We supply drive units to a large manufacturer of small indoor robots. Its contract with us is reviewed every year, item by item. The mounting must therefore stay as it is, and everything we buy in must be obtainable from more than one source.

Each driven wheel needs a geared DC motor with an encoder. The robot starts, reverses and climbs ramps on household floors, in dry air with some dust. Its controller has one H-bridge per wheel, which limits the current, and a 5 V supply for sensors. It counts wheel movement and direction. The wheel is 80 mm across, and up to 1 kg acts at its rim.

The chassis and the wheel exist already. The bracket has a 7 mm pilot hole, 2.5 mm deep, and two M3 screws 17 mm apart that enter the unit by up to 6 mm. The wheel hub fits a 4 mm D-shaft, 3.5 mm across the flat. The shaft stands 12.5 mm out of the mounting face, with a flat 8 mm long. The controller has a single-row six-pin header, 2.54 mm pitch, 0.64 mm square pins.

| Target | Value |
|---|---|
| Yearly volume | 50,000 |
| Supply | 12 V, at most 6.5 A |
| Free speed | 210 rpm |
| Rated torque, continuous | 0.4 N m |
| Short load | 0.8 N m |
| Stall torque | 1.165 N m |
| Side load from the wheel, 8.5 mm in front of the face | 10 N |
| Position signal | at least 2,000 counts per wheel turn, with direction |
| Body diameter, without harness | at most 28 mm |
| Body length behind the mounting face | at most 75 mm |
| Mass with harness | at most 115 g |
| Lead length | at least 150 mm |
| Life in mixed driving | 300 h |

---

One kilogram at the rim of an 80 mm wheel is 9.81 N × 0.04 m = 0.39 N m, so the rated 0.4 N m is simply the robot on its ramp. The 0.8 N m case sizes teeth, pins and shaft. The heat of 0.4 N m is the motor's hardest case.

**A motor for two wires and 115 g**

The controller gives one H-bridge per wheel. A brushless motor would need three phases and its own driver, so I take a brushed motor with ferrite magnets. It has a steel can of 24.4 by 30.8 mm and a three-tooth rotor, 16.8 mm across, that runs 0.3 mm inside the magnets.

Each tooth carries 140 turns of 0.19 mm wire, 3.9 ohm. While a brush bridges two segments the terminals see two coils in parallel, 1.95 ohm, or about 2.15 with brushes and joints. Stall current is then 12 / 2.15 = 5.6 A, inside the 6.5 A limit. I estimate the motor constant at 0.011 V s/rad and the free current at 0.3 A. That gives (12 − 0.3 × 2.15) / 0.011 = 1,032 rad/s, or 9,860 rpm. For 210 rpm at the wheel I need a reduction of about 47.

Copper-graphite brushes, 2.4 by 2.2 mm, carry the current. They sit on phosphor-bronze arms that follow the wear.

**Forty-seven to one on one centre line**

The pilot puts the output on the body's axis, and the rotor is there too. A worm would turn the motor sideways. Two planetary stages would fit, but need six planets on six pins, two carriers and a ring gear. A spur train that zigzags between two fixed pins needs four clusters and an output gear. One mesh can carry the load at each step, so I take the spur train.

The meshes are 12:22, three times 10:22, and 10:24, together 46.85:1. At module 0.4 the wheels' tips reach 11.6 mm from the axis, inside a sleeve of 24 mm bore. Pinions are shifted out and wheels in by the same 0.3 module, which strengthens the pinions' roots and keeps plain centre distances.

At 0.8 N m the last mesh carries 0.8 / 0.0048 = 167 N along the pitch circle, or 178 N with the 20° pressure angle. That mesh is 4 mm wide, where the earlier wheels are only 1.3 to 1.7 mm. With a form factor of about 0.3, root stress is 167 / (4 × 0.4 × 0.3) = 350 MPa. The last cluster's 1.7 mm wheel has more: with one mesh's loss it carries 0.8 / (2.4 × 0.87 × 0.0044) = 87 N, or about 430 MPa. So the clusters and the output gear are case-hardened steel.

The last pinion has ten teeth, and a 2 mm pin would leave little metal under them. I shift it by 0.5 module, move its pin out 0.08 mm to suit, and step the pin down to 1.48 mm. That leaves 0.93 mm between tooth root and bore. The pin pays for it: 147 N at its front seat × 2.1 mm / 0.318 mm³ is 970 MPa, before the wheel's own force is added. That calls for hardened steel, and I take bearing steel.

**An output gear held on both sides**

The output gear lies behind the front bush. On that bush alone it would hang out behind the bearing with 178 N on its teeth. I give the shaft a 1.97 mm tail and let the rear plate reach forward over the motor pinion to hold it. The wheels come within 2.1 mm of the axis, so this hood is only half a tower, with a slim eye at its top.

With the 10 N wheel load in its worst direction for each, the bush takes about 94 N, or 4 MPa, and the tail 116 N. The shaft is hardened stainless steel. At the snap-ring groove, 3.2 mm across, 0.8 N m gives 16 × 800 / (π × 3.2³) = 124 MPa in shear.

Pushing a wheel on must not load the gears. A ring on the shaft bears on the bush, and the bush's 7 mm nose bears on the mounting face. A pull goes through the output gear and a shim to the plate.

**Counting on the fast shaft**

A 24-pole disc gives 48 counts per turn. On the output that is far too coarse. On the rotor it becomes 48 × 46.85 = 2,249 counts per wheel turn. The price is that the encoder doesn't see the gears' backlash. An optical disc would need protection from dust, so I choose magnetic sensing.

Two Hall latches stand 52.5° apart, seven quarter-periods of 7.5°, which gives direction. A moulded holder sets their position, because bent sensor legs can't be trusted with it.

**What 50,000 a year asks of the shapes**

Both gearbox plates are zinc die castings. The rear one includes the posts for the assembly screws and the hood, which would otherwise be separate pieces. They need draft, and cored pockets to even out the walls. Only seats, threads and post ends are cut. The posts end 0.05 mm short of the 12 mm sleeve, so the screws clamp the sleeve.

The clusters are metal injection mouldings, because a hob cutting the pinion would run into the wheel beside it. The motor pinion stands alone and is hobbed in brass. The can is deep-drawn, the rotor sheets are stamped and interlocked in the die, and the rigid insulating pieces are moulded. The bush and the rotor bearings are oil-filled sintered bronze. A mandrel sizes their bores, as cutting would close the pores.

Screws, shim and snap ring follow ISO or DIN standards. The sensors are in a common TO-92S package.

**Leads, assembly and repair**

Six leads are soldered along the board's edge, leave through a window in the cap and end in a six-way socket. The shortest is about 185 mm long.

The motor is built first. Pinion and encoder disc are pressed on while both shaft ends are free, so that the far end can stand on an anvil and the bearings take no force. Then come the rear plate, the greased clusters, the sleeve, and the front plate with the output shaft already in it. Two M2 screws close the gearbox and open it again. The motor's cover is held by folded tabs, so worn brushes mean a new motor.

**Against the brief**

- Volume: the processes suit 50,000 a year.
- Supply: met by calculation, 5.6 A stalled. A reversal at full speed would draw about twice that, so it relies on the controller's current limit.
- Free speed: not shown. The 210 rpm has no margin and rests on my estimate of the motor constant. Sample motors must confirm it, or the number of turns must change.
- Rated torque: missed as a continuous rating. At 0.87 per mesh the train passes half the power, so 0.4 N m needs 0.4 / (46.85 × 0.5 × 0.011) + 0.3 = 1.85 A, or 7 W in the winding. I estimate that the closed can sheds about 3.5 W, good for 0.25 N m. So 0.4 N m is for 2 minutes in 10. A motor half as long again would roughly cure it, but break the limits on length (66.8 + 15.4 = 82 mm) and mass. A higher ratio would miss the speed or, with a faster winding, the current limit. The buyer has to choose: 0.25 N m continuous, with the controller keeping to that duty, or a longer and heavier body.
- Short load: to be tested. The teeth are sized for it at the root only; their flank pressure, and the stepped pin's bending with the wheel's force, are still to be calculated. The tail's bore is the doubtful place, with 116 / (1.97 × 2.3) = 26 MPa on zinc. If it wears, the eye needs a bronze bush.
- Stall torque: missed in some rotor positions, elsewhere to be tested. The motor should give 5.3 × 0.011 × 46.85 × 0.5 = 1.37 N m, but the gears are sized for 0.8. In rotor positions where no brush bridges two segments the motor has 2.8 ohm and draws only 4.3 A, so the torque there is 4 × 0.011 × 46.85 × 0.5 = 1.03 N m. Coils of 3.4 ohm would bring it to 1.18 N m and the highest stall current to 6.3 A, if the thicker wire fits the slots. Both come so close to their limits that they must be measured on sample motors. Teeth, pins and the tail's bore must be worked out for 1.2 N m. I set the controller's limits at about 3.4 A for regular driving, and at 4.9 A and 2 seconds for a stall.
- Side load: to be tested. The bush sees only 4 MPa together with the gear force, but the wheel can add 11 N to the load on the tail's bore.
- Position signal: met, 2,249 counts. The sensors' outputs can only pull down, so two resistors of 10,000 ohm on the board pull them up to the 5 V supply.
- Size: met, 25 mm across and 66.8 mm long.
- Mass: not shown. I estimate 100 to 110 g with the harness, too close to 115 g to rely on. A sample must be weighed, and the zinc plates cored further if it is over.
- Leads: met in length. Only their solder joints anchor them, which is a weak spot if they are pulled. The cap's window must get a grommet that grips them.
- Mounting, wheel and header: met, with a 6.99 mm nose, M3 holes 17 mm apart, a 3.97 mm shaft with its 8 mm flat, and a 2.54 mm socket. A screw 6 mm deep passes the nearest spacer by 0.3 mm.
- Dust: to be tested. The sleeve keeps the grease in, but the cap is open at the leads until it has that grommet.
- Second sources: met for the standard parts, still to be confirmed for Hall sensors, magnets, brushes, encoder disc, varistor, rivets and PTFE washers.
- Life: to be tested, with brushes and last pinion as the likely limits. If the 1.6 mm of brush wears away too soon, the brushes must be longer.

There is no brake, so a parked robot can roll back. Shorting the motor leads slows it but doesn't hold it. So I set two conditions for the robot's release: its controller holds it by the encoder, with up to 0.39 / (46.85 × 0.011) = 0.76 A, and a relay shorts the leads when power fails, as the H-bridge then can't. The relay would be an addition to the controller, so it needs the buyer's word.

The model that follows isn't ready for release. It has neither a body that sheds the heat of 0.4 N m, nor coils of 3.4 ohm, nor a gear train worked out for 1.2 N m, nor a grommet for the leads.

design.py (build123d, millimetres) builds the pieces and their assembly, and ends with product, the parts list, where each made piece names the folder of its shop programs. Its other words: bodies: what moves as one, the first standing still; joins: how the copies of a body hold; joints: a tree, each at 0 in the pose drawn; flexible: thin and springy; couples: gears, screws, belts and cables; springs: their two ends; cables: drawn only; order: each copy with the way it comes from, and how far; show: about six seconds of the product at work; stands: false if it is held, hung or bolted down; mounted: what a wall, door or bench holds; set: formed after fitting; part_of: the larger machine; in_place: wound, tied or threaded where it sits; yearly: how many are made in a year; spec: the ratings, loads, sizes and flows of such a product; drives: what moves each axis; tools: tool points with their payload. Part 1 of 2:

FILE: design.py
"""25 mm spur gearmotor, 12 V, 46.85:1, with a 48-count Hall encoder under a snap-on cap."""

import functools
import math

from build123d import *

# Each round piece has its axis along z, which points to the rear. A size named ..._AT is a station behind the mounting face.

BODY_D = 25
BOLT_R = 8.5  # mounting holes, assembly screws and motor screws
LEAD_IN = 0.3
EDGE_BREAK = 0.2
PLASTIC_DRAFT, MOULD_CORNER_R = 0.75, 0.3
M2, M3 = 2, 3
REAMED_D, REAMED_PRESS = 2, 0.02  # H7/s6: rotor shaft and gear pins are ground oversize for their reamed holes
MOULDED_PRESS = 0.1

# Gear train
MODULE = 0.4
PRESSURE_ANGLE = 20
SHIFT = 0.3  # pinions plus, wheels minus: the centre distances stay plain
BACKLASH = 0.02  # off each tooth
MOTOR_TEETH, WHEEL_TEETH, PINION_TEETH, OUTPUT_TEETH = 12, 22, 10, 24
LAST_SHIFT, LAST_TOPPING = 0.5, 0.1  # the last pinion has a thicker rim, and its tips are cut back to keep their land
PIN_RS = (MODULE * (MOTOR_TEETH + WHEEL_TEETH) / 2, 6.88)  # the second pin stands out by the last pinion's extra shift
PIN_PITCH = MODULE * (PINION_TEETH + WHEEL_TEETH) / 2
PIN_ANGLES = (-21.5, -21.5 + math.degrees(math.acos((PIN_RS[0] ** 2 + PIN_RS[1] ** 2 - PIN_PITCH**2) / (2 * PIN_RS[0] * PIN_RS[1]))))
PIN_D, PIN_L, PIN_AT = REAMED_D + REAMED_PRESS, 18, 2.5
PIN_NECK_D, PIN_NECK_L, PIN_STEP_L = 1.48, 8.4, 0.6  # the second pin is thinner under the last cluster
GEAR_BORE, LAST_GEAR_BORE = 2.07, 1.53
LAYER = 1.8  # from one wheel to the next
GEAR_GAP = 0.05  # each pin's stack floats 0.2, and the wheels pass each other at 0.5
WHEEL_W, LAST_WHEEL_W = 1.3, 1.7
CLUSTER_L, LAST_CLUSTER_L = 2 * LAYER - GEAR_GAP, 6.3
FIRST_CLUSTER_END = 16.25
SPACER_D, SPACER_BORE, SPACER_L = 3, 2.1, 1.5
MOTOR_PINION_L, MOTOR_PINION_AT = 3.2, 15
OUTPUT_GEAR_W, OUTPUT_GEAR_AT = 4, 4.6

# Gearbox plates and sleeve
PLATE_T = 4.5
PLATE_EDGE_R = 0.3
SLEEVE_L, SLEEVE_BORE = 12, 24
REAR_PLATE_AT = PLATE_T + SLEEVE_L
OUTER_DRAFT, CORE_DRAFT = 1, 3
SPIGOT_D, SPIGOT_BORE, SPIGOT_H = 23.8, 21.6, 0.8
SCREW_ANGLES, MOUNT_ANGLES = (90, 270), (0, 180)
HEAD_SINK_D, HEAD_SINK_DEPTH = 5.2, 2
SCREW_HOLE_D = 2.4
PIN_SEAT_DS, PIN_SEAT_DEPTH = (2.04, 1.5), 3
CORING_R, CORING_DEPTH = 8, 2.7  # pockets that even out the walls
FRONT_CORINGS = ((135, 4.6), (225, 4.6), (-52, 3.4))  # angle, diameter
REAR_CORINGS, POST_CORING_D = ((170, 4.6), (222, 4.6)), 4
POST_L = SLEEVE_L - 0.05  # short, so that the screws clamp the sleeve
POST_D, POST_STOCK, POST_THREAD_L, POST_HOLE_DEPTH = 4.4, 0.2, 6.4, 7.8
PAD_D, PAD_HS = 3.4, (0.2, 0.45)  # thrust pads round the pins
WHEEL_ROOM_W, SCREW_ROOM_W = 9, 5  # gaps in the rear plate's spigot, at the first wheel and at the motor screws
POST_WEB_W = 4  # it ties each post to the spigot
OUTPUT_ROOM_D = 10.5
MOTOR_SCREW_ANGLES = (-54, 126)
MOTOR_SCREW_L, MOTOR_SCREW_HEAD_D, MOTOR_SCREW_SINK = 5, 5.5, 1.5  # ISO 7046
MOTOR_SCREW_HOLE_D, MOTOR_SCREW_SINK_D = 3.4, 5.7
PILOT_BORE, PILOT_CORE_D, PILOT_DEPTH = 6.5, 6.1, 7.5
STEADY_D, STEADY_EYE_D, STEADY_AT, STEADY_T, STEADY_ROOT_R = 10, 3.6, 8.9, 3, 0.4  # a hood over the motor pinion bears the output shaft's tail

# Output shaft and bush: a 4 mm D shaft, 3.5 across the flat, on a 7 h8 pilot
SHAFT_D, SHAFT_OUT = 3.97, 12.5
FLAT_DEPTH, FLAT_L = 0.5, 8
GEAR_SEAT_D, GEAR_SEAT_FLATS, GEAR_SEAT_PLAY, GEAR_SEAT_AT = 5.5, 4.3, 0.06, 4.7
SHAFT_HEAD_D, SHAFT_HEAD_T = 6.3, 0.6
TAIL_D, TAIL_L = 1.97, 3.1
RING_WIRE, RING_GAP, RING_GROOVE_D, RING_GROOVE_R, RING_AT = 0.8, 1, 3.2, 0.5, -2.2  # DIN 7993 A4
BUSH_NOSE_D, BUSH_BORE, BUSH_OUT = 6.99, 4, 2.5
BUSH_RECESS_D, BUSH_RECESS_DEPTH = 5.2, 0.8
BUSH_SEAT_D, BUSH_PRESS, BUSH_END = 6, 0.04, 4.3
SHIM_D, SHIM_T = 8, 0.2  # DIN 988

# Motor can and end cover, size 370
MOTOR_AT = REAR_PLATE_AT + PLATE_T
CAN_D, CAN_L, CAN_CORNER_R = 24.4, 30.8, 1.3
CAN_T, COVER_T = 1, 0.8  # the can's wall carries the magnets' flux at 1.8 T
BOSS_D, BOSS_H, BOSS_CORNER_R, BOSS_ROOT_R = 6.45, 1.7, 1.1, 0.2
COLLAR_D, COLLAR_BORE, COLLAR_H = 3.7, 2.5, 1.8  # plunged for the M3 threads, after DIN 7952
DENT_ANGLES, DENT_Z, DENT_R, DENT_DEPTH = (62.5, 117.5, 242.5, 297.5), 3.4, 2.6, 0.6
RIM_D, RIM_DEPTH = 24.3, 2.1
RIM_BORE = 23.3
STAKE_ANGLES, STAKE_W = (36, 126, 216, 306), 1.8
COVER_AT = MOTOR_AT + CAN_L - RIM_DEPTH
COVER_D, COVER_STEP_D, COVER_STEP_H, COVER_STEP_R = 23.25, 11.6, 1.2, 1.0
LIFT_HOLE_D, LIFT_HOLE_R, LIFT_HOLE_ANGLES = 1.2, 4.45, (121, 301)  # for the pins that hold the brushes apart
BEARING_SEAT_D, BEARING_BORE, BEARING_L, BEARING_PRESS = 5, 2.05, 2.5, 0.04
FRONT_BEARING_AT, REAR_BEARING_AT = 19.4, 50.9  # pressed to a gauge, for 0.2 of end float

# Stator
MAGNET_L, MAGNET_BORE, MAGNET_GLUE, MAGNET_GAP = 18, 17.4, 0.03, 7.2
MAGNET_AT = MOTOR_AT + DENT_Z
SPRING_WIRE, SPRING_LEG, SPRING_BEND_R, SPRING_PRELOAD, SPRING_X, SPRING_AT = 0.8, 11, 3.25, 8, 9.9, 25

# Rotor
ROTOR_SHAFT_D, ROTOR_SHAFT_END = REAMED_D + REAMED_PRESS, 64
KNURL_D = 2.15  # the core's seat; the core's bore passes clear over the journals
CORE_D, CORE_AT, LAMINATION_T, LAMINATION_BORE, LAMINATIONS = 16.8, 25.7, 0.5, 2.1, 29
CORE_L = LAMINATIONS * LAMINATION_T
POLES = (0, 120, 240)
SLOTS = [pole + 60 for pole in POLES]
TOOTH_W, SLOT_FLOOR, SHOE_X, SHOE_TIP_R, SHOE_TIP_ANGLE, SLOT_CORNER_R = 3.4, 2.6, 6.7, 0.9, 45, 0.3
INTERLOCK_D, INTERLOCK_PRESS, INTERLOCK_H, INTERLOCK_R = 1, 0.02, 0.2, 5.5  # the die is larger than the punch, so the peg is tight in the pit
KEY_W, KEY_REACH, KEY_PLAY = 0.9, 2.1, 0.1
LINER_T, LINER_BEND_R = 0.2, 0.2
INSULATOR_T, INSULATOR_BORE, INSULATOR_SHOE_X = 0.6, 2.2, 6.33
LIP_W, LIP_T, LIP_L = 1, 0.6, 1.5
GUARD_T, GUARD_H = 0.6, 1.2
COIL_T, COIL_FROM, COIL_TO, COIL_CORNER_R = 2.5, 2.25, 6.3, 0.3
COIL_CREST_FROM, COIL_CREST_TO, COIL_SHOULDER = 2.75, 4.55, 1.6
COIL_WIRE, COIL_TURNS = 0.19, 140  # 0.216 over the enamel: it fills two thirds of the coil's section
THRUST_COLLAR_D, THRUST_COLLAR_L = 3.6, 2.3
WASHER_D, WASHER_BORE, WASHER_T = 5, 2.2, 0.8
HUB_AT = CORE_AT + CORE_L + INSULATOR_T
HUB_D, HUB_L, HUB_FLANGE_D, HUB_FLANGE_Z, HUB_FLANGE_T, LONG_PEG_L = 4.2, 9.2, 7, 3, 0.9, 2
COMMUTATOR_D, SEGMENT_D = 5, 5.1  # as trued on the rotor, and as formed
SEGMENT_T, SEGMENT_L, SEGMENT_ARC, SEGMENT_BEND_R = 0.4, 5, 112, 0.4
TAG_W, TAG_REACH = 1.2, 4.4
TAG_AT = HUB_AT + HUB_FLANGE_Z + HUB_FLANGE_T - SEGMENT_T
HOOP_D, HOOP_L = 6.4, 0.7
VARISTOR_D, VARISTOR_BORE, VARISTOR_T = 8.6, 6.6, 0.6

# Brush gear
BRUSH_ANGLES = (0, 180)
BRUSH_AT = 47.3
BRUSH_W, BRUSH_FACE_L, BRUSH_BACK, BRUSH_TAIL_W, BRUSH_TAIL_H, BRUSH_TAIL_L = 2.4, 2.2, 4.1, 1.6, 1.4, 0.9
ARM_T, ARM_W, ARM_BEND_R, ARM_TIP_X, ARM_ROOT_X, ARM_BACK_X, ARM_PRELOAD = 0.15, 2.6, 1.2, 1.8, 1.6, -5.4, 12
TONGUE_L, TONGUE_SLIT, TONGUE_GRIP = 1, 0.2, 0.1
TERMINAL_R, TERMINAL_T, TERMINAL_W, TERMINAL_END, TERMINAL_EYE_D = 9.15, 0.5, 2, 56.2, 0.9
TERMINAL_FOOT_X, TERMINAL_FOOT_H = (-3.2, 1.6), 3.2
WAIST_Y, WAIST_L, WAIST_DEPTH = 2.7, 1, 0.25
RIVET_D, RIVET_XS = 0.8, (-1.9, 0.3)
CARRIER_D, CARRIER_FLOOR, CARRIER_WALL, CARRIER_H, CARRIER_BORE = 22, 0.8, 0.8, 4, 10.4
FINGER_PLAY, FINGER_L, FINGER_STOP_W, FINGER_ROOT_W = 0.3, 1.8, 9.6, 12
TOWER_W, TOWER_T, TOWER_H, TOWER_CORNER_R = 5, 2.4, 2, 0.5

# Encoder
BASE_AT = MOTOR_AT + CAN_L
BASE_H = 2
BASE_FLOOR, BASE_BORE, BASE_WELL_D, BASE_TERMINAL_HOLE_D = 1, 6.5, 21, 2.2
BOARD_AT = BASE_AT + BASE_H
BOARD_D, BOARD_T, BOARD_BORE = 22.4, 1, 3
LEAD_R, LEAD_STEP, LEAD_HOLE_D = 9.5, 12, 0.8
TERMINAL_SLOT = (2.6, 0.8)
DISC_D, DISC_T = 14, 4
DISC_HUB_D, DISC_HUB_L, DISC_POLES = 5, 2, 24
HALL_ANGLES = [180 + way * 7 * 90 / DISC_POLES for way in (-1, 1)]  # in quadrature
HALL_W, HALL_H, HALL_T, HALL_GAP, HALL_PITCH, HALL_LEG, HALL_HOLE_D = 4, 3, 1.5, 0.6, 1.27, 0.4, 0.7  # TO-92S
HALL_R = DISC_D / 2 + HALL_GAP + HALL_T / 2
HALL_AT = ROTOR_SHAFT_END - (DISC_T + HALL_H) / 2
RESISTOR_L, RESISTOR_W, RESISTOR_T, RESISTOR_R = 1.6, 0.8, 0.45, 5  # size 0603, under the disc
HOLDER_R, HOLDER_FOOT_W, HOLDER_FOOT_T, HOLDER_ARC, HOLDER_POST_W = 9.95, 1.6, 1, 124, 5.6
POCKET_DEPTH, POCKET_PLAY, LEG_WAY_W, LEG_WAY_PLAY = 2.6, 0.05, 3.4, 0.3
POCKET_Z = HALL_AT - BOARD_AT - BOARD_T
PEG_HOLE_D, PEG_L, PEG_R, PEG_ANGLES = 1.2, 2.8, 9.15, (125, 235)
CAP_L, CAP_CORNER_R = 13, 0.4
CAP_WALL, CAP_TOP, CAP_RECESS_D = 1.1, 1.2, 23
GROOVE_FLANK = 0.6  # of the wall, so that the corners don't sink
GROOVE_ANGLES, GROOVE_W, GROOVE_DEPTH = (60, 180, 300), 7, 1.2
WINDOW_W, WINDOW_H = 13.2, 5.5
TAB_W, TAB_T, TAB_END = 6.8, 1, 6.4
EYE_W, EYE_TO = 3.3, 4.2
BARB_W, BARB_H, BARB_PLAY = 2.9, 0.55, 0.2
BARB_END = EYE_TO - BASE_H - BARB_PLAY

# Harness: a 1 x 6 socket of 2.54 mm pitch for 0.64 mm square pins
WIRE_D = 1.3
SOCKET_PITCH, SOCKET_W, SOCKET_L, SOCKET_H = 2.54, 15.4, 14, 2.54
SOCKET_MOUTH, SOCKET_NOSE, SOCKET_CAVITY = 1, 0.8, 1.7
LATCH_WINDOW, LATCH_END, LATCH_SLIT, LATCH_HOOK = (3.9, 5.4), 8.7, 0.25, 0.4
CONTACT_W, CONTACT_END = 1.6, 12.5
SHRINK_D, SHRINK_BORE, SHRINK_STRAIGHT, SHRINK_BEND_R, SHRINK_BEND = 4.3, 4, 10, 7, 75

GEARBOX_ROLL, MOTOR_ROLL, FLAT_ROLL = 13, 21, 130
CAN_SCREW_ANGLES = [angle + MOTOR_ROLL - GEARBOX_ROLL for angle in MOTOR_SCREW_ANGLES]
SOCKET_PLACE = Location((85, -1.5, SOCKET_H / 2), (0, 0, 1.5))
SHRINK_PLACE = Plane((62.5, 83.5, 20), x_dir=(0, 1, -0.1), z_dir=(-1, 0, 0)).location
# Each lead: its place round the bundle in the sleeve, its way from the cap to the sleeve, and on to the socket
LEADS = {
    "red": (
        270,
        [(10, 59, 21), (15, 69.5, 15.5), (26.5, 79, 12.5), (41.5, 94, 8), (46.5, 105, 1), (54, 108.5, 1)],
        [(64.5, 67.5, 19.5), (63, 55.5, 16.5), (66.5, 45.5, 15.5), (75.5, 35.5, 8.5), (85.5, 22.5, 3)]),
    "black": (
        150,
        [(12, 59.5, 19), (17, 70, 14), (28, 80.5, 10), (41.5, 92, 6), (49.5, 98.5, 3.5), (56.5, 103.5, 6)],
        [(61.5, 69.5, 20), (62, 55, 18), (64.5, 45, 13.5), (73.5, 35.5, 7.5), (85, 20.5, 4.5)]),
    "green": (
        330,
        [(13.5, 59.5, 17), (24.5, 65.5, 14.5), (35, 78.5, 10.5), (45, 89, 7), (55, 96, 3.5), (61.5, 99, 7.5)],
        [(61.5, 72, 17), (61.5, 57, 16.5), (65, 46, 12), (72.5, 34.5, 6), (82, 22, 1.5)]),
    "blue": (
        90,
        [(13.5, 59, 15), (19, 70, 12.5), (31.5, 79.5, 9.5), (43.5, 91, 6.5), (54, 98.5, 3), (58, 101.5, 7)],
        [(60.5, 70.5, 19), (60.5, 56, 17), (62.5, 46, 12.5), (72, 36.5, 5), (83, 21.5, 3.5)]),
    "yellow": (
        210,
        [(14, 59, 13), (23, 64, 13), (35, 80.5, 8), (43, 92, 4.5), (53, 101, 1), (58, 105, 4)],
        [(63, 68.5, 19.5), (62.5, 58, 15.5), (66, 47.5, 13.5), (73, 33.5, 9.5), (80.5, 21.5, 3)]),
    "white": (
        30,
        [(13.5, 59, 11.5), (22, 68.5, 12.5), (33, 81, 11), (42, 93, 7), (47.5, 102.5, 1.5), (55.5, 105, 3.5)],
        [(58.5, 72.5, 17), (58.5, 57, 16), (63, 48.5, 10.5), (71.5, 43.5, 6.5), (77.5, 27, 1.5)]),
}

BASE_UP = (Align.CENTER, Align.CENTER, Align.MIN)
BODY = Plane((0, 0, BODY_D / 2), x_dir=(1, 0, 0), z_dir=(0, 1, 0)).location


def tan(degrees):
    return math.tan(math.radians(degrees))


def polar(radius, degrees):
    return radius * math.cos(math.radians(degrees)), radius * math.sin(math.radians(degrees))


def around(radius, angles, z=0):
    """Places on a circle, each with its x pointing outward."""
    return [Location((*polar(radius, angle), z), (0, 0, angle)) for angle in angles]


def pin_places(z=0):
    return [around(radius, [angle], z)[0] for radius, angle in zip(PIN_RS, PIN_ANGLES)]


def section(corners):
    """The half section of a round piece, from corners (r, z) or (r, z, radius)."""
    with BuildSketch(Plane.XZ) as half:
        Polygon(*[corner[:2] for corner in corners], align=None)
        for r, z, radius in (corner for corner in corners if len(corner) == 3):
            fillet(half.vertices().sort_by_distance((r, z, 0))[0], radius)
    return half.sketch


def turned(corners):
    with BuildPart() as body:
        revolve(section(corners), Axis.Z)
    return body.part


def tapered(d, z_from, z_to, draft):
    """A round core or post that is d across at z_from and narrows toward z_to."""
    return turned([(0, z_from), (d / 2, z_from), (d / 2 - abs(z_to - z_from) * tan(draft), z_to), (0, z_to)])


def ring(d, bore, length):
    with BuildPart() as body:
        with BuildSketch():
            Circle(d / 2)
            Circle(bore / 2, mode=Mode.SUBTRACT)
        extrude(amount=length)
    return body.part


def tip_d(teeth, shift):
    return MODULE * (teeth + 2 + 2 * shift)


@functools.cache
def toothed(teeth, shift, topping=0):
    """An involute outline with round roots and a tooth on +x."""
    pressure, pitch_r = math.radians(PRESSURE_ANGLE), MODULE * teeth / 2
    base_r, tip_r = pitch_r * math.cos(pressure), tip_d(teeth, shift - topping) / 2
    root_r = pitch_r + (shift - 1.25) * MODULE
    foot_r = root_r + 0.3 * MODULE
    thickness = MODULE * (math.pi / 2 + 2 * shift * math.tan(pressure)) - BACKLASH

    def flank(radius, middle, side):
        roll = math.acos(min(base_r / radius, 1))
        half = thickness / (2 * pitch_r) + math.tan(pressure) - pressure - math.tan(roll) + roll
        return polar(radius, middle + side * math.degrees(half))

    radii = (base_r, base_r + 0.4 * (tip_r - base_r), tip_r)
    step = 360 / teeth
    with BuildSketch() as outline:
        with BuildLine():
            for middle in (k * step for k in range(teeth)):
                for side in (-1, 1):
                    Line(flank(foot_r, middle, side), flank(base_r, middle, side))
                    ThreePointArc(*[flank(radius, middle, side) for radius in radii])
                ThreePointArc(flank(tip_r, middle, -1), polar(tip_r, middle), flank(tip_r, middle, 1))
                ThreePointArc(flank(foot_r, middle, 1), polar(root_r, middle + step / 2), flank(foot_r, middle + step, -1))
        make_face()
    return outline.sketch


# Gearbox


def plate_with_spigot():
    """Both plates start from this: the outer face on z = 0, the sleeve's spigot on top."""
    rim, spigot, top = BODY_D / 2, SPIGOT_D / 2, PLATE_T + SPIGOT_H
    return turned([
        (0, 0), (rim - PLATE_T * tan(OUTER_DRAFT), 0, PLATE_EDGE_R), (rim, PLATE_T - EDGE_BREAK / 2), (rim - EDGE_BREAK / 2, PLATE_T),
        (spigot, PLATE_T), (spigot - (SPIGOT_H - LEAD_IN) * tan(CORE_DRAFT), top - LEAD_IN), (spigot - LEAD_IN, top),
        (SPIGOT_BORE / 2 + SPIGOT_H * tan(2 * CORE_DRAFT), top), (SPIGOT_BORE / 2, PLATE_T), (0, PLATE_T)])


def coring(d):
    """A cored pocket, down from z = 0."""
    return turned([(0, 0), (d / 2, 0), (d / 2 - CORING_DEPTH * tan(CORE_DRAFT), -CORING_DEPTH, 0.6), (0, -CORING_DEPTH)])


def front_plate_casting():
    with BuildPart() as casting:
        add(plate_with_spigot())
        add(tapered(OUTPUT_ROOM_D, PLATE_T, BUSH_END, CORE_DRAFT), mode=Mode.SUBTRACT)
        add(tapered(BUSH_SEAT_D - EDGE_BREAK, 0, BUSH_END, 2 * OUTER_DRAFT), mode=Mode.SUBTRACT)
        add(tapered(BUSH_SEAT_D + LEAD_IN, 0, 2 * LEAD_IN, 45), mode=Mode.SUBTRACT)
        with Locations(around(BOLT_R, MOUNT_ANGLES)):
            add(tapered(M3 + LEAD_IN, 0, 2 * LEAD_IN, 45), mode=Mode.SUBTRACT)
        for angle, d in FRONT_CORINGS:
            with Locations(around(CORING_R, [angle], PLATE_T)):
                add(coring(d), mode=Mode.SUBTRACT)
        with Locations(around(BOLT_R, SCREW_ANGLES)):
            add(tapered(HEAD_SINK_D, 0, HEAD_SINK_DEPTH, CORE_DRAFT), mode=Mode.SUBTRACT)
            add(tapered(SCREW_HOLE_D + EDGE_BREAK, HEAD_SINK_DEPTH, PLATE_T, CORE_DRAFT), mode=Mode.SUBTRACT)
    return casting.part


def drilled(d, depth, mouth=EDGE_BREAK):
    """A hole down from z = 0, with a chamfered mouth and the drill's point."""
    return turned([(0, 0), (d / 2 + mouth, 0), (d / 2, -mouth), (d / 2, -depth), (0, -depth - d / 2 / tan(70))])


def make_front_plate():
    with BuildPart() as plate:
        add(front_plate_casting())
        Hole(BUSH_SEAT_D / 2)
        for place, d in zip(pin_places(PLATE_T), PIN_SEAT_DS):
            add(place * drilled(d, PIN_SEAT_DEPTH), mode=Mode.SUBTRACT)
        with Locations(around(BOLT_R, MOUNT_ANGLES)):
            Cylinder(M3 / 2, PLATE_T, align=BASE_UP, mode=Mode.SUBTRACT)
    return plate.part


def motor_screw_seat():
    """The cored countersink of a motor screw, in from z = 0."""
    cone_from = MOTOR_SCREW_SINK - (MOTOR_SCREW_SINK_D - MOTOR_SCREW_HEAD_D) / 2
    cone_to = cone_from + (MOTOR_SCREW_SINK_D - MOTOR_SCREW_HOLE_D) / 2
    return turned([
        (0, 0), (MOTOR_SCREW_SINK_D / 2 + cone_from * tan(CORE_DRAFT), 0), (MOTOR_SCREW_SINK_D / 2, cone_from),
        (MOTOR_SCREW_HOLE_D / 2, cone_to), (MOTOR_SCREW_HOLE_D / 2 - (PLATE_T - cone_to) * tan(CORE_DRAFT), PLATE_T), (0, PLATE_T)])


def steady():
    """Half a tower on the side away from the pins, and the eye at its top. Its foot lies on z = 0, and it points to -z."""
    r, top, lean = STEADY_D / 2, STEADY_AT - REAR_PLATE_AT, 2 * OUTER_DRAFT
    with BuildPart() as hood:
        add(turned([(0, LEAD_IN), (r + STEADY_ROOT_R, LEAD_IN), (r + STEADY_ROOT_R, 0), (r, 0, 0.9 * STEADY_ROOT_R), (r + top * tan(lean), top, STEADY_ROOT_R), (0, top)]))
        split(bisect_by=Plane.YZ.rotated((0, -lean, 0)), keep=Keep.TOP)
        add(tapered(STEADY_EYE_D, top + STEADY_T, top, lean))
    return hood.part


def pilot_core():
    """It makes the pilot and the hollow of the hood from the motor's side."""
    return tapered(PILOT_CORE_D, PLATE_T, STEADY_AT + STEADY_T - REAR_PLATE_AT, OUTER_DRAFT / 2)


def rear_plate_casting():
    """The gear side lies on z = 0, and the posts point to -z."""
    with BuildPart() as casting:
        add(mirror(plate_with_spigot(), Plane.XY.offset(PLATE_T / 2), mode=Mode.PRIVATE))
        for angle, width in ((PIN_ANGLES[0], WHEEL_ROOM_W), *[(angle, SCREW_ROOM_W) for angle in MOTOR_SCREW_ANGLES]):
            extrude(key_grooves([angle], width, BODY_D), -SPIGOT_H, taper=-CORE_DRAFT, mode=Mode.SUBTRACT)
        with BuildSketch():
            with Locations(around(BOLT_R, SCREW_ANGLES)):
                Rectangle((SPIGOT_D + SPIGOT_BORE) / 4 - BOLT_R, POST_WEB_W, align=(Align.MIN, Align.CENTER))
        extrude(amount=-SPIGOT_H, taper=CORE_DRAFT)
        with Locations(around(BOLT_R, MOTOR_SCREW_ANGLES)):
            add(motor_screw_seat(), mode=Mode.SUBTRACT)
        with Locations(around(BOLT_R, SCREW_ANGLES)):
            add(tapered(POST_D, 0, -POST_L - POST_STOCK, OUTER_DRAFT))
        with Locations(around(BOLT_R, SCREW_ANGLES, PLATE_T)):
            add(coring(POST_CORING_D), mode=Mode.SUBTRACT)
        for place, height in zip(pin_places(), PAD_HS):
            add(place * tapered(PAD_D, 0, -height, 30))
        add(steady(), rotation=(0, 0, 180 + sum(PIN_ANGLES) / 2))
        for angle, d in REAR_CORINGS:
            with Locations(around(CORING_R, [angle])):
                add(coring(d), rotation=(180, 0, 0), mode=Mode.SUBTRACT)
        add(pilot_core(), mode=Mode.SUBTRACT)
        with Locations((0, 0, PLATE_T)):
            add(tapered(PILOT_BORE + 2 * LEAD_IN, 0, -3 * LEAD_IN, 45), mode=Mode.SUBTRACT)
    return casting.part


def make_rear_plate():
    with BuildPart() as plate:
        add(rear_plate_casting())
        with Locations((0, 0, PLATE_T - PILOT_DEPTH)):
            Cylinder(PILOT_BORE / 2, PILOT_DEPTH, align=BASE_UP, mode=Mode.SUBTRACT)
        split(bisect_by=Plane.XY.offset(-POST_L))
        with Locations(*pin_places(-max(PAD_HS)), Pos(0, 0, STEADY_AT - REAR_PLATE_AT)):
            add(drilled(REAMED_D, PLATE_T + 1), rotation=(180, 0, 0), mode=Mode.SUBTRACT)
        with Locations(around(BOLT_R, SCREW_ANGLES, -POST_L)):
            add(drilled(M2, POST_THREAD_L), rotation=(180, 0, 0), mode=Mode.SUBTRACT)
            add(drilled(0.8 * M2, POST_HOLE_DEPTH), rotation=(180, 0, 0), mode=Mode.SUBTRACT)
    return plate.part


def make_sleeve():
    with BuildPart() as sleeve:
        add(ring(BODY_D, SLEEVE_BORE, SLEEVE_L))
        chamfer(sleeve.edges().filter_by(GeomType.CIRCLE).group_by(SortBy.RADIUS)[-1], EDGE_BREAK / 2)
    return sleeve.part


def cluster(length, wheel_w, pinion, bore, stock=0, bore_stock=0):
    """A wheel with its rear face on z = 0, and its pinion in front of it; stock lies on both end faces."""
    rear = Pos(0, 0, stock)
    with BuildPart() as gear:
        extrude(rear * toothed(WHEEL_TEETH, -SHIFT), wheel_w + stock, dir=(0, 0, -1))
        extrude(rear * toothed(PINION_TEETH, *pinion), length + 2 * stock, dir=(0, 0, -1))
        Hole(bore / 2 - bore_stock)
        add(tapered(bore + 2 * (EDGE_BREAK + stock), stock, -2 * EDGE_BREAK, 45), mode=Mode.SUBTRACT)
    return gear.part


CLUSTER = (CLUSTER_L, WHEEL_W, (SHIFT, 0), GEAR_BORE)
LAST_CLUSTER = (LAST_CLUSTER_L, LAST_WHEEL_W, (LAST_SHIFT, LAST_TOPPING), LAST_GEAR_BORE)


def make_cluster_gear():
    return cluster(*CLUSTER)


def make_last_cluster_gear():
    return cluster(*LAST_CLUSTER)


def make_output_gear():
    """Two flats in its bore carry the torque, and the shaft's head lies in its recess."""
    with BuildPart() as gear:
        extrude(toothed(OUTPUT_TEETH, -SHIFT), OUTPUT_GEAR_W, dir=(0, 0, 1))
        with BuildSketch():
            Circle(GEAR_SEAT_D / 2)
            Rectangle(GEAR_SEAT_FLATS, GEAR_SEAT_D + 1, mode=Mode.INTERSECT)
        extrude(amount=OUTPUT_GEAR_W, mode=Mode.SUBTRACT)
        add(tapered(SHAFT_HEAD_D + LEAD_IN, OUTPUT_GEAR_W, OUTPUT_GEAR_W - SHAFT_HEAD_T, CORE_DRAFT), mode=Mode.SUBTRACT)
    return gear.part


def make_motor_pinion():
    with BuildPart() as pinion:
        extrude(toothed(MOTOR_TEETH, SHIFT), MOTOR_PINION_L, dir=(0, 0, 1))
        with Locations((0, 0, MOTOR_PINION_L)):
            add(drilled(REAMED_D, MOTOR_PINION_L + 1), mode=Mode.SUBTRACT)
    return pinion.part


def make_spacer():
    return ring(SPACER_D, SPACER_BORE, SPACER_L)


def rod_outline(*steps):
    """The outside (r, z) of a ground rod, from its diameters and their stations; both ends are chamfered."""
    (first_d, start), *middle, (last_d, end) = steps
    return [(first_d / 2 - EDGE_BREAK, start), (first_d / 2, start + EDGE_BREAK), *[(d / 2, z) for d, z in middle], (last_d / 2, end - EDGE_BREAK), (last_d / 2 - EDGE_BREAK, end)]


def ground_rod(outline):
    return turned([(0, outline[0][1]), *outline, (0, outline[-1][1])])


PIN = rod_outline((PIN_D, 0), (PIN_D, PIN_L))
STEPPED_PIN = rod_outline((PIN_NECK_D, 0), (PIN_NECK_D, PIN_NECK_L), (PIN_D, PIN_NECK_L + PIN_STEP_L), (PIN_D, PIN_L))


def make_gear_pin():
    return ground_rod(PIN)


def make_stepped_gear_pin():
    return ground_rod(STEPPED_PIN)


def make_output_shaft():
    """z = 0 lies in the mounting face. It runs in the bush before its gear, and with its tail in the rear plate behind it."""
    r, seat, head, end = SHAFT_D / 2, (GEAR_SEAT_D - GEAR_SEAT_PLAY) / 2, SHAFT_HEAD_D / 2, OUTPUT_GEAR_AT + OUTPUT_GEAR_W
    with BuildPart() as shaft:
        add(turned([
            (0, -SHAFT_OUT), (r - LEAD_IN, -SHAFT_OUT), (r, LEAD_IN - SHAFT_OUT), (r, GEAR_SEAT_AT), (seat - LEAD_IN, GEAR_SEAT_AT),
            (seat, GEAR_SEAT_AT + LEAD_IN), (seat, end - SHAFT_HEAD_T), (head, end - SHAFT_HEAD_T), (head, end),
            (TAIL_D / 2 + EDGE_BREAK, end), (TAIL_D / 2, end + EDGE_BREAK), (TAIL_D / 2, end + TAIL_L - LEAD_IN), (TAIL_D / 2 - LEAD_IN, end + TAIL_L), (0, end + TAIL_L)]))
        Box(GEAR_SEAT_FLATS - GEAR_SEAT_PLAY, BODY_D, 2 * BODY_D, mode=Mode.INTERSECT)
        with Locations((0, 0, RING_AT)):
            Torus(RING_GROOVE_D / 2 + RING_GROOVE_R, RING_GROOVE_R, mode=Mode.SUBTRACT)
        with Locations((r - FLAT_DEPTH, 0, -SHAFT_OUT)):
            Box(r, SHAFT_D, FLAT_L, align=(Align.MIN, Align.CENTER, Align.MIN), mode=Mode.SUBTRACT)
    return shaft.part


def make_output_bush():
    """z = 0 lies in the mounting face. It goes in from outside: its nose takes a push to the plate, as the shim does a pull.

    The recess hoops the snap ring, and its chamfer lets the spread ring in.
    """
    nose, seat, bore, recess = BUSH_NOSE_D / 2, (BUSH_SEAT_D + BUSH_PRESS) / 2, BUSH_BORE / 2, BUSH_RECESS_D / 2
    floor = BUSH_RECESS_DEPTH - BUSH_OUT
    return turned([
        (bore, floor), (recess, floor), (recess, LEAD_IN - BUSH_OUT), (recess + LEAD_IN, -BUSH_OUT), (nose - EDGE_BREAK, -BUSH_OUT), (nose, EDGE_BREAK - BUSH_OUT),
        (nose, 0), (seat, 0), (seat, BUSH_END - EDGE_BREAK), (seat - EDGE_BREAK, BUSH_END), (bore + EDGE_BREAK, BUSH_END), (bore, BUSH_END - EDGE_BREAK)])


def make_snap_ring():
    gap = math.degrees(2 * math.asin(RING_GAP / BUSH_BORE))
    with BuildPart() as wire:
        Torus(BUSH_BORE / 2, RING_WIRE / 2, major_angle=360 - gap, rotation=(0, 0, gap / 2))
    return wire.part


def make_shim():
    return ring(SHIM_D, BUSH_BORE + EDGE_BREAK / 4, SHIM_T)


def cross_recess(width, depth):
    """A cross recess, down from z = 0."""
    with BuildPart() as recess:
        Box(width, width / 5, 2 * depth)
        Box(width / 5, width, 2 * depth)
        add(tapered(width, 0, -depth, 32), mode=Mode.INTERSECT)
        add(tapered(width / 2, 0, -depth, 15))
    return recess.part


def make_plate_screw(length=8, head_d=4, head_h=1.6):
    """ISO 7045 M2 x 8."""
    r = M2 / 2
    with BuildPart() as screw:
        add(turned([(0, head_h), (head_d / 2, head_h, 0.6 * head_h), (head_d / 2, 0), (r, 0), (r, EDGE_BREAK - length), (r - EDGE_BREAK, -length), (0, -length)]))
        with Locations((0, 0, head_h)):
            add(cross_recess(0.6 * head_d, 0.75 * head_h), mode=Mode.SUBTRACT)
    return screw.part


def make_motor_screw():
    """ISO 7046 M3 x 5."""
    r, head = M3 / 2, MOTOR_SCREW_HEAD_D / 2
    with BuildPart() as screw:
        add(turned([(0, 0), (head, 0), (r, r - head), (r, LEAD_IN - MOTOR_SCREW_L), (r - LEAD_IN, -MOTOR_SCREW_L), (0, -MOTOR_SCREW_L)]))
        add(cross_recess(M3, M3 / 2), mode=Mode.SUBTRACT)
    return screw.part


# Motor housing


def can_form(inset, length=CAN_L):
    """What the can's outside (inset 0) or its inside (inset CAN_T) encloses. The front face lies on z = 0."""
    wall, boss, top = CAN_D / 2 - inset, BOSS_D / 2 - inset, inset - BOSS_H
    return turned([(0, top), (boss, top, BOSS_CORNER_R - inset), (boss, inset, BOSS_ROOT_R + inset), (wall, inset, CAN_CORNER_R - inset), (wall, length), (0, length)])


def dents(radius):
    """Half balls at the four magnet stops; their flat sides look toward the can's mouth."""
    with BuildPart() as balls:
        with Locations(around(CAN_D / 2 + DENT_R - DENT_DEPTH, DENT_ANGLES, DENT_Z)):
            Sphere(radius, arc_size2=0, align=None)
    return balls.part


def can_cup():
    """The can as drawn and machined."""
    with BuildPart() as can:
        add(can_form(0))
        add(can_form(CAN_T), mode=Mode.SUBTRACT)
        Hole(BEARING_SEAT_D / 2)
        with Locations(around(BOLT_R, CAN_SCREW_ANGLES)):
            Cylinder(COLLAR_D / 2, COLLAR_H, align=BASE_UP)
            Cylinder(M3 / 2, COLLAR_H, align=BASE_UP, mode=Mode.SUBTRACT)
        with Locations((0, 0, CAN_L - RIM_DEPTH)):
            Cylinder(RIM_BORE / 2, RIM_DEPTH, align=BASE_UP, mode=Mode.SUBTRACT)
            add(ring(BODY_D, RIM_D, RIM_DEPTH), mode=Mode.SUBTRACT)
    return can.part


def make_can():
    rim_t, fold = (RIM_D - RIM_BORE) / 2, CAN_L - RIM_DEPTH + COVER_T
    with BuildPart() as can:
        add(can_cup())
        add(dents(DENT_R + CAN_T) & can_form(CAN_T / 2))
        add(dents(DENT_R), mode=Mode.SUBTRACT)
        with Locations(around(RIM_D / 2 - rim_t / 2, STAKE_ANGLES, fold + rim_t)):
            Box(2 * rim_t, STAKE_W, RIM_DEPTH, align=BASE_UP, mode=Mode.SUBTRACT)
        with Locations(around(RIM_D / 2 - rim_t / 2, STAKE_ANGLES, fold)):
            Box(CAN_L - fold - rim_t / 2, STAKE_W, rim_t, align=(Align.MAX, Align.CENTER, Align.MIN))
    return can.part


def cover_form(inset, d=COVER_D, below=0):
    """What lies under the cover's outside (inset 0) or its inside (inset COVER_T). The flange's inner face lies on z = 0."""
    flange, step, top = COVER_T - inset, COVER_T + COVER_STEP_H - inset, RIM_DEPTH + BOSS_H - inset
    step_r, boss = COVER_STEP_D / 2 - inset * tan(22.5), BOSS_D / 2 - inset
    return turned([
        (0, -1 - below), (d / 2, -1 - below), (d / 2, flange), (step_r + COVER_STEP_H, flange, COVER_STEP_R - COVER_T + inset), (step_r, step, COVER_STEP_R - inset),
        (boss, step, BOSS_ROOT_R + inset), (boss, top, BOSS_CORNER_R - inset), (0, top)])


def make_end_cover():
    with BuildPart() as cover:
        add(cover_form(0))
        add(cover_form(COVER_T), mode=Mode.SUBTRACT)
        Hole(BEARING_SEAT_D / 2)
        with BuildSketch():
            with Locations((0, TERMINAL_R), (0, -TERMINAL_R)):
                RectangleRounded(TOWER_W, TOWER_T, TOWER_CORNER_R)
        extrude(amount=COVER_T, mode=Mode.SUBTRACT)
        with Locations(around(LIFT_HOLE_R, LIFT_HOLE_ANGLES)):
            Hole(LIFT_HOLE_D / 2)
    return cover.part


def make_rotor_bearing():
    """The bore's chamfer, at the top, faces the rotor."""
    with BuildPart() as bearing:
        add(ring(BEARING_SEAT_D + BEARING_PRESS, BEARING_BORE, BEARING_L))
        bore, outside = bearing.edges().filter_by(GeomType.CIRCLE).group_by(SortBy.RADIUS)
        chamfer([*outside, bore.sort_by(Axis.Z)[-1]], EDGE_BREAK)
    return bearing.part


def make_magnet():
    with BuildPart() as magnet:
        add(ring(CAN_D - 2 * CAN_T - 2 * MAGNET_GLUE, MAGNET_BORE, MAGNET_L))
        split(bisect_by=Plane.XZ.offset(-MAGNET_GAP / 2), keep=Keep.BOTTOM)
    return magnet.part


def make_magnet_spring():
    """It wedges the magnets against the can while their glue sets."""
    bend_r = SPRING_BEND_R
    with BuildPart() as spring:
        with BuildLine(Plane.YZ):
            Line((bend_r, 0), (bend_r, SPRING_LEG))
            CenterArc((0, SPRING_LEG), bend_r, 0, 180)
            Line((-bend_r, SPRING_LEG), (-bend_r, 0))
        with BuildSketch():
            with Locations((0, bend_r)):
                Circle(SPRING_WIRE / 2)
        sweep()
    return spring.part


# Rotor


ROTOR_SHAFT = rod_outline(
    (ROTOR_SHAFT_D, MOTOR_PINION_AT), (ROTOR_SHAFT_D, CORE_AT - LEAD_IN), (KNURL_D, CORE_AT),
    (KNURL_D, CORE_AT + CORE_L), (ROTOR_SHAFT_D, CORE_AT + CORE_L + LEAD_IN), (ROTOR_SHAFT_D, ROTOR_SHAFT_END))


def make_rotor_shaft():
    """z = 0 lies in the mounting face. The straight knurl under the core is drawn at its crests."""
    return ground_rod(ROTOR_SHAFT)


def slot_side(cover=0, shoe_x=SHOE_X):
    """The corners from the slot's floor to the shoe's tip, beside the tooth on +x; cover is what lies on the iron."""
    half_w, r = TOOTH_W / 2 + cover, CORE_D / 2 - cover
    centre = Vector(polar(r - SHOE_TIP_R, SHOE_TIP_ANGLE))
    root = Vector((SLOT_FLOOR + cover - half_w * math.sin(math.radians(60))) * 2, half_w)
    neck = Vector(shoe_x, half_w)
    reach = neck - centre
    tangent = centre + reach.normalized().rotate(Axis.Z, -math.degrees(math.acos(SHOE_TIP_R / reach.length))) * SHOE_TIP_R
    return root, neck, tangent, Vector(polar(r, SHOE_TIP_ANGLE))


def core_outline(root, neck, tangent, rim):
    """Three teeth with round-tipped shoes, one of them on +x."""
    with BuildSketch() as outline:
        with BuildLine():
            for pole in POLES:
                at = lambda point, side=1, turn=0: Vector(point.X, side * point.Y).rotate(Axis.Z, pole + turn)
                ThreePointArc(at(rim, -1), polar(rim.length, pole), at(rim))
                for side in (1, -1):
                    TangentArc(at(tangent, side), at(rim, side), tangent=at(tangent - neck, side))
                    Polyline(at(tangent, side), at(neck, side), at(root, side))
                Line(at(root), at(root, -1, POLES[1]))
        make_face()
        corners = [end.rotate(Axis.Z, pole) for pole in POLES for point in (neck, root) for end in (point, Vector(point.X, -point.Y))]
        fillet([outline.vertices().sort_by_distance(corner)[0] for corner in corners], SLOT_CORNER_R)
    return outline.sketch


def key_grooves(angles, width=KEY_W, reach=KEY_REACH):
    with BuildSketch() as grooves:
        with Locations(around(0, angles)):
            Rectangle(reach, width, align=(Align.MIN, Align.CENTER))
    return grooves.sketch


def lamination_outline():
    with BuildSketch() as outline:
        add(core_outline(*slot_side()))
        Circle(LAMINATION_BORE / 2, mode=Mode.SUBTRACT)
        add(key_grooves(POLES[:1]), mode=Mode.SUBTRACT)
    return outline.sketch


def make_lamination():
    """A half-sheared peg on each tooth locks into the pit of the next sheet."""
    with BuildPart() as lamination:
        extrude(lamination_outline(), LAMINATION_T, dir=(0, 0, 1))
        with Locations(around(INTERLOCK_R, POLES)):
            Cylinder((INTERLOCK_D + INTERLOCK_PRESS) / 2, LAMINATION_T + INTERLOCK_H, align=BASE_UP)
            Cylinder(INTERLOCK_D / 2, INTERLOCK_H, align=BASE_UP, mode=Mode.SUBTRACT)
    return lamination.part


def liner_corners():
    """The liner's back, from one shoe's tip to the other, in the slot on +x."""
    half = [corner.rotate(Axis.Z, -SLOTS[0]) for corner in slot_side()[:3]]
    return [*half[::-1], *[Vector(corner.X, -corner.Y) for corner in half]]


def make_slot_liner():
    """It covers the slot's floor, both flanks and the undersides of both shoes."""
    with BuildPart() as liner:
        with BuildSketch():
            with BuildLine():
                FilletPolyline(*liner_corners(), radius=LINER_BEND_R + LINER_T)
                offset(amount=LINER_T, side=Side.RIGHT, closed=True)
            make_face()
        extrude(amount=CORE_L, dir=(0, 0, 1))
    return liner.part


def make_core_insulator():
    """It lies on the core at z = 0 and shuts the liners in. Its lips reach into the slots, and its guards keep the end turns off the shoes."""
    floor = SLOT_FLOOR + LINER_T
    with BuildPart() as insulator:
        extrude(core_outline(*slot_side(LINER_T, INSULATOR_SHOE_X)), INSULATOR_T, dir=(0, 0, 1))
        with Locations(around(floor + KEY_PLAY / 2, SLOTS, -LIP_L)):
            Box(LIP_T, LIP_W, LIP_L + INSULATOR_T, align=(Align.MIN, Align.CENTER, Align.MIN))
        with Locations(around(floor - KEY_PLAY, SLOTS)):
            Box(LIP_T, LIP_W, INSULATOR_T, align=(Align.MIN, Align.CENTER, Align.MIN))
        with Locations(around(INSULATOR_SHOE_X, POLES, INSULATOR_T)):
            Box(GUARD_T, TOOTH_W + 2 * LINER_T, GUARD_H, align=(Align.MIN, Align.CENTER, Align.MIN))
        with Locations(around(INTERLOCK_R, POLES)):
            Cylinder(INTERLOCK_D / 2 + KEY_PLAY, INTERLOCK_H + KEY_PLAY / 2, align=BASE_UP, mode=Mode.SUBTRACT)
        Hole(INSULATOR_BORE / 2)
        extrude(key_grooves(POLES), INSULATOR_T, mode=Mode.SUBTRACT)
    return insulator.part


def make_coil():
    half_w, half_l = TOOTH_W / 2 + LINER_T, CORE_L / 2 + INSULATOR_T
    with BuildPart() as coil:
        with BuildSketch(Plane.YZ, mode=Mode.PRIVATE) as former:
            RectangleRounded(2 * half_w, 2 * half_l, COIL_CORNER_R / 6)
        with BuildSketch() as bundle:
            Polygon((COIL_FROM, half_w), (COIL_TO, half_w), (COIL_CREST_TO, half_w + COIL_T), (COIL_CREST_FROM, half_w + COIL_T), (COIL_FROM, half_w + COIL_SHOULDER), align=None)
            fillet(bundle.vertices().sort_by(Axis.X)[2:], COIL_CORNER_R)
        sweep(path=former.sketch.wire())
    return coil.part


def make_thrust_collar():
    with BuildPart() as collar:
        Cylinder(THRUST_COLLAR_D / 2, THRUST_COLLAR_L, align=BASE_UP)
        with Locations((0, 0, THRUST_COLLAR_L)):
            add(drilled(REAMED_D, THRUST_COLLAR_L + 1), mode=Mode.SUBTRACT)
    return collar.part


def make_thrust_washer():
    return ring(WASHER_D, WASHER_BORE, WASHER_T)


def commutator_hub(bore):
    """Its long peg clocks it in the core's groove, and the short ones stand on the core."""
    top = HUB_FLANGE_Z + HUB_FLANGE_T
    with BuildPart() as hub:
        Cylinder(HUB_D / 2, HUB_L, align=BASE_UP)
        chamfer(hub.edges().sort_by(Axis.Z)[-1], LEAD_IN)
        with Locations((0, 0, HUB_FLANGE_Z)):
            Cylinder(HUB_FLANGE_D / 2, HUB_FLANGE_T, align=BASE_UP)
        with BuildSketch(Plane.XY.offset(top)):
            add(key_grooves(SLOTS, TAG_W + KEY_PLAY, HUB_FLANGE_D))
            Circle(HUB_D / 2, mode=Mode.SUBTRACT)
        extrude(amount=-SEGMENT_T, mode=Mode.SUBTRACT)
        for angles, length in ((POLES[:1], LONG_PEG_L), (POLES[1:], INSULATOR_T)):
            with BuildSketch():
                add(key_grooves(angles, KEY_W - KEY_PLAY, KEY_REACH - KEY_PLAY))
                Circle(INSULATOR_BORE / 2, mode=Mode.SUBTRACT)
            extrude(amount=-length)
        Hole(bore / 2)
        add(tapered(REAMED_D + EDGE_BREAK, 0, LEAD_IN, 30), mode=Mode.SUBTRACT)
    return hub.part


def make_commutator_hub():
    return commutator_hub(REAMED_D)


def segment_form(inset, reach=TAG_REACH, length=SEGMENT_L, below=0):
    """What lies behind the segment's running face (inset 0) or its back (inset SEGMENT_T). The tag lies on z = 0."""
    r, z = SEGMENT_D / 2 - inset, SEGMENT_T - inset
    return turned([(0, -1 - below), (reach, -1 - below), (reach, z), (r, z, SEGMENT_BEND_R + inset), (r, length), (0, length)])


def make_commutator_segment():
    shoulder = SEGMENT_T + SEGMENT_BEND_R
    with BuildPart() as outline:
        with BuildSketch(Plane.XY.offset(shoulder)):
            with Locations((polar(SEGMENT_D / 2, SEGMENT_ARC / 2)[0], 0)):
                Rectangle(COMMUTATOR_D, COMMUTATOR_D, align=(Align.MIN, Align.CENTER))
        extrude(amount=SEGMENT_L)
        extrude(key_grooves([0], TAG_W, TAG_REACH), shoulder)
    with BuildPart() as segment:
        add(segment_form(0))
        add(segment_form(SEGMENT_T), mode=Mode.SUBTRACT)
        add(outline.part, mode=Mode.INTERSECT)
        with Locations((0, 0, shoulder + HOOP_L)):
            add(ring(HOOP_D, COMMUTATOR_D, SEGMENT_L), mode=Mode.SUBTRACT)
    return segment.part


def make_commutator_hoop():
    return ring(HOOP_D, SEGMENT_D - MOULDED_PRESS, HOOP_L)


def make_varistor():
    return ring(VARISTOR_D, VARISTOR_BORE, VARISTOR_T)


# Brush gear: each piece is drawn about the motor's axis, with the brush on +y


def make_brush():
    with BuildPart() as brush:
        Box(BRUSH_W, BRUSH_BACK, BRUSH_FACE_L, align=(Align.CENTER, Align.MIN, Align.CENTER))
        Box(BRUSH_TAIL_W, BRUSH_BACK + BRUSH_TAIL_L, BRUSH_TAIL_H, align=(Align.CENTER, Align.MIN, Align.CENTER))
        Hole(COMMUTATOR_D / 2)
    return brush.part


def brush_seat():
    """The arm's hole for the brush's tail; the slits on -x free a tongue that springs against it."""
    with BuildSketch() as seat:
        Rectangle(BRUSH_TAIL_W - TONGUE_GRIP, BRUSH_TAIL_H)
        with GridLocations(0, BRUSH_TAIL_H - TONGUE_SLIT, 1, 2):
            Rectangle(BRUSH_TAIL_W / 2 + TONGUE_L, TONGUE_SLIT, align=(Align.MAX, Align.CENTER))
    return seat.sketch

def make_brush_arm():
    root_y = TERMINAL_R - TERMINAL_T / 2
    with BuildPart() as arm:
        with BuildSketch():
            with BuildLine():
                for inset in (0, ARM_T):
                    back, top, foot = ARM_BACK_X + inset, root_y - inset, BRUSH_BACK + inset
                    FilletPolyline((ARM_ROOT_X, top), (back, top), (back, foot), (ARM_TIP_X, foot), radius=ARM_BEND_R + ARM_T - inset)
                Line((ARM_ROOT_X, root_y), (ARM_ROOT_X, root_y - ARM_T))
                Line((ARM_TIP_X, BRUSH_BACK), (ARM_TIP_X, BRUSH_BACK + ARM_T))
            make_face()
        extrude(amount=ARM_W / 2, both=True)
        with BuildSketch(Plane.XZ.offset(-BRUSH_BACK)):
            add(brush_seat())
        extrude(amount=-ARM_T, mode=Mode.SUBTRACT)
        with BuildSketch(Plane.XZ.offset(-root_y)):
            with Locations([(x, 0) for x in RIVET_XS]):
                Circle(RIVET_D / 2 + EDGE_BREAK / 8)
        extrude(amount=ARM_T, mode=Mode.SUBTRACT)
    return arm.part


def terminal_outline():
    """y = 0 is level with the brush. The waist's shoulders are barbs, and the foot stops on the carrier's floor."""
    tip = TERMINAL_END - BRUSH_AT
    with BuildSketch() as outline:
        with Locations((sum(TERMINAL_FOOT_X) / 2, 0)):
            RectangleRounded(TERMINAL_FOOT_X[1] - TERMINAL_FOOT_X[0], TERMINAL_FOOT_H, LEAD_IN)
        with Locations((0, tip / 2)):
            RectangleRounded(TERMINAL_W, tip, TERMINAL_T)
        with Locations([(side * TERMINAL_W / 2, WAIST_Y) for side in (-1, 1)]):
            RectangleRounded(2 * WAIST_DEPTH, WAIST_L, WAIST_DEPTH / 2, mode=Mode.SUBTRACT)
        with Locations((0, tip - 0.6 * TERMINAL_W)):
            Circle(TERMINAL_EYE_D / 2, mode=Mode.SUBTRACT)
        with Locations([(x, 0) for x in RIVET_XS]):
            Circle(RIVET_D / 2 + EDGE_BREAK / 8, mode=Mode.SUBTRACT)
    return outline.sketch


def make_terminal():
    with BuildPart() as terminal:
        extrude(Plane.XZ.offset(-TERMINAL_R) * terminal_outline(), TERMINAL_T / 2, both=True)
    return terminal.part


def make_rivet():
    """As set, through arm and terminal."""
    r, head, grip = RIVET_D / 2, 0.8 * RIVET_D, ARM_T + TERMINAL_T
    return turned([(0, r / 2), (head, r / 2, r / 3), (head, 0), (r, 0), (r, -grip), (head, -grip), (head, -grip - r / 2, r / 3), (0, -grip - r / 2)])


def make_brush_carrier():
    """Its back lies on the cover at z = 0, and the towers take the terminals through the cover.

    A finger enters each gap between the magnets: it times the brushes, and its shoulders stop the magnets.
    """
    stop = MAGNET_AT + MAGNET_L + FINGER_PLAY - COVER_AT
    tip, finger = stop - FINGER_L, (MAGNET_GAP - FINGER_PLAY) / 2
    r, lean = CARRIER_D / 2, -tip * tan(PLASTIC_DRAFT)
    towers = ((0, TERMINAL_R), (0, -TERMINAL_R))
    with BuildPart() as carrier:
        add(turned([
            (CARRIER_BORE / 2, 0), (r, 0), (r - lean, tip), (r - CARRIER_WALL, tip),
            (r - CARRIER_WALL - lean, -CARRIER_FLOOR, MOULD_CORNER_R), (CARRIER_BORE / 2, -CARRIER_FLOOR)]))
        with BuildSketch(Plane.YZ):
            Polygon(
                (BODY_D, -CARRIER_H), (FINGER_ROOT_W / 2, -CARRIER_H), (FINGER_STOP_W / 2, stop), (finger, stop),
                (finger, tip + 2 * LEAD_IN), (finger - LEAD_IN, tip), (BODY_D, tip), align=None)
            mirror(about=Plane.YZ)
        extrude(amount=BODY_D, both=True, mode=Mode.SUBTRACT)
        with BuildSketch():
            with Locations(*towers):
                RectangleRounded(TOWER_W + MOULDED_PRESS, TOWER_T + MOULDED_PRESS, TOWER_CORNER_R + MOULDED_PRESS / 2)
        extrude(amount=TOWER_H)
        chamfer(carrier.edges().group_by(Axis.Z)[-1], LEAD_IN)
        with BuildSketch():
            with Locations(*towers):
                Rectangle(TERMINAL_W - MOULDED_PRESS, TERMINAL_T)
        extrude(amount=TOWER_H, both=True, mode=Mode.SUBTRACT)
    return carrier.part


# Encoder


def base_eye():
    """The window of the snap tab on +x; it is open to the front, so that the mould needs no slide."""
    with BuildPart() as eye:
        with BuildSketch():
            with Locations((BODY_D / 2 - GROOVE_DEPTH, 0)):
                Rectangle(2 * GROOVE_DEPTH, EYE_W, align=(Align.MIN, Align.CENTER))
        extrude(amount=EYE_TO, taper=PLASTIC_DRAFT)
        fillet(eye.edges().filter_by_position(Axis.Z, BASE_FLOOR, EYE_TO - BASE_FLOOR), MOULD_CORNER_R)
    return eye.part


def make_encoder_base():
    """It lies on the can's rim at z = 0, centred on the bearing's boss, and carries the board and the cap."""
    r, inside, lean = BODY_D / 2, BODY_D / 2 - TAB_T, TAB_END * tan(PLASTIC_DRAFT)
    with BuildPart() as tabs:
        add(turned([
            (BASE_WELL_D / 2, BASE_FLOOR), (r, BASE_FLOOR), (r, BASE_H), (r - lean, TAB_END), (inside + LEAD_IN, TAB_END),
            (inside + lean, TAB_END - 2 * LEAD_IN), (inside, BASE_H, MOULD_CORNER_R), (BASE_WELL_D / 2, BASE_H)]))
        with BuildPart(mode=Mode.INTERSECT):
            for angle in GROOVE_ANGLES:
                extrude(key_grooves([angle], TAB_W, BODY_D), TAB_END, taper=PLASTIC_DRAFT)
    with BuildPart() as base:
        add(turned([
            (BASE_BORE / 2, 0), (r - EDGE_BREAK, 0), (r, EDGE_BREAK), (r, BASE_H), (BASE_WELL_D / 2, BASE_H),
            (BASE_WELL_D / 2, BASE_FLOOR, MOULD_CORNER_R), (BASE_BORE / 2, BASE_FLOOR)]))
        add(tabs.part)
        with Locations(around(0, GROOVE_ANGLES)):
            add(base_eye(), mode=Mode.SUBTRACT)
        with Locations((0, TERMINAL_R), (0, -TERMINAL_R)):
            Hole(BASE_TERMINAL_HOLE_D / 2)
        with Locations(around(PEG_R, PEG_ANGLES)):
            Hole((PEG_HOLE_D + MOULDED_PRESS + POCKET_PLAY) / 2)
    return base.part


def cap_form(inset):
    """What the cap's outside (inset 0) or its inside (inset CAP_WALL) encloses. The rim lies on z = 0."""
    r, top = BODY_D / 2 - inset, CAP_L - (CAP_TOP if inset else 0)
    with BuildPart() as grooves:
        for angle in GROOVE_ANGLES:
            extrude(key_grooves([angle], GROOVE_W + 2 * GROOVE_FLANK * inset, BODY_D), top, taper=-PLASTIC_DRAFT)
        add(tapered(2 * (r - GROOVE_DEPTH), 0, top, PLASTIC_DRAFT), mode=Mode.SUBTRACT)
    with BuildPart() as form:
        add(tapered(2 * r, 0, top, PLASTIC_DRAFT), rotation=(0, 0, GROOVE_ANGLES[0]))
        add(grooves.part, mode=Mode.SUBTRACT)
        fillet(form.edges().filter_by_position(Axis.Z, top / 4, 3 * top / 4), CAP_CORNER_R)
        fillet(form.faces().sort_by(Axis.Z)[-1].edges(), MOULD_CORNER_R)
    return form.part


def wire_window():
    """The leads' way out of the cap, along +x."""
    with BuildPart() as window:
        with BuildSketch(Plane.YZ) as opening:
            Trapezoid(WINDOW_W, WINDOW_H, 90 - CORE_DRAFT, align=(Align.CENTER, Align.MIN))
            fillet(opening.vertices().group_by(Axis.Y)[-1], CAP_CORNER_R)
        extrude(amount=BODY_D / 2 + CAP_WALL)
    return window.part
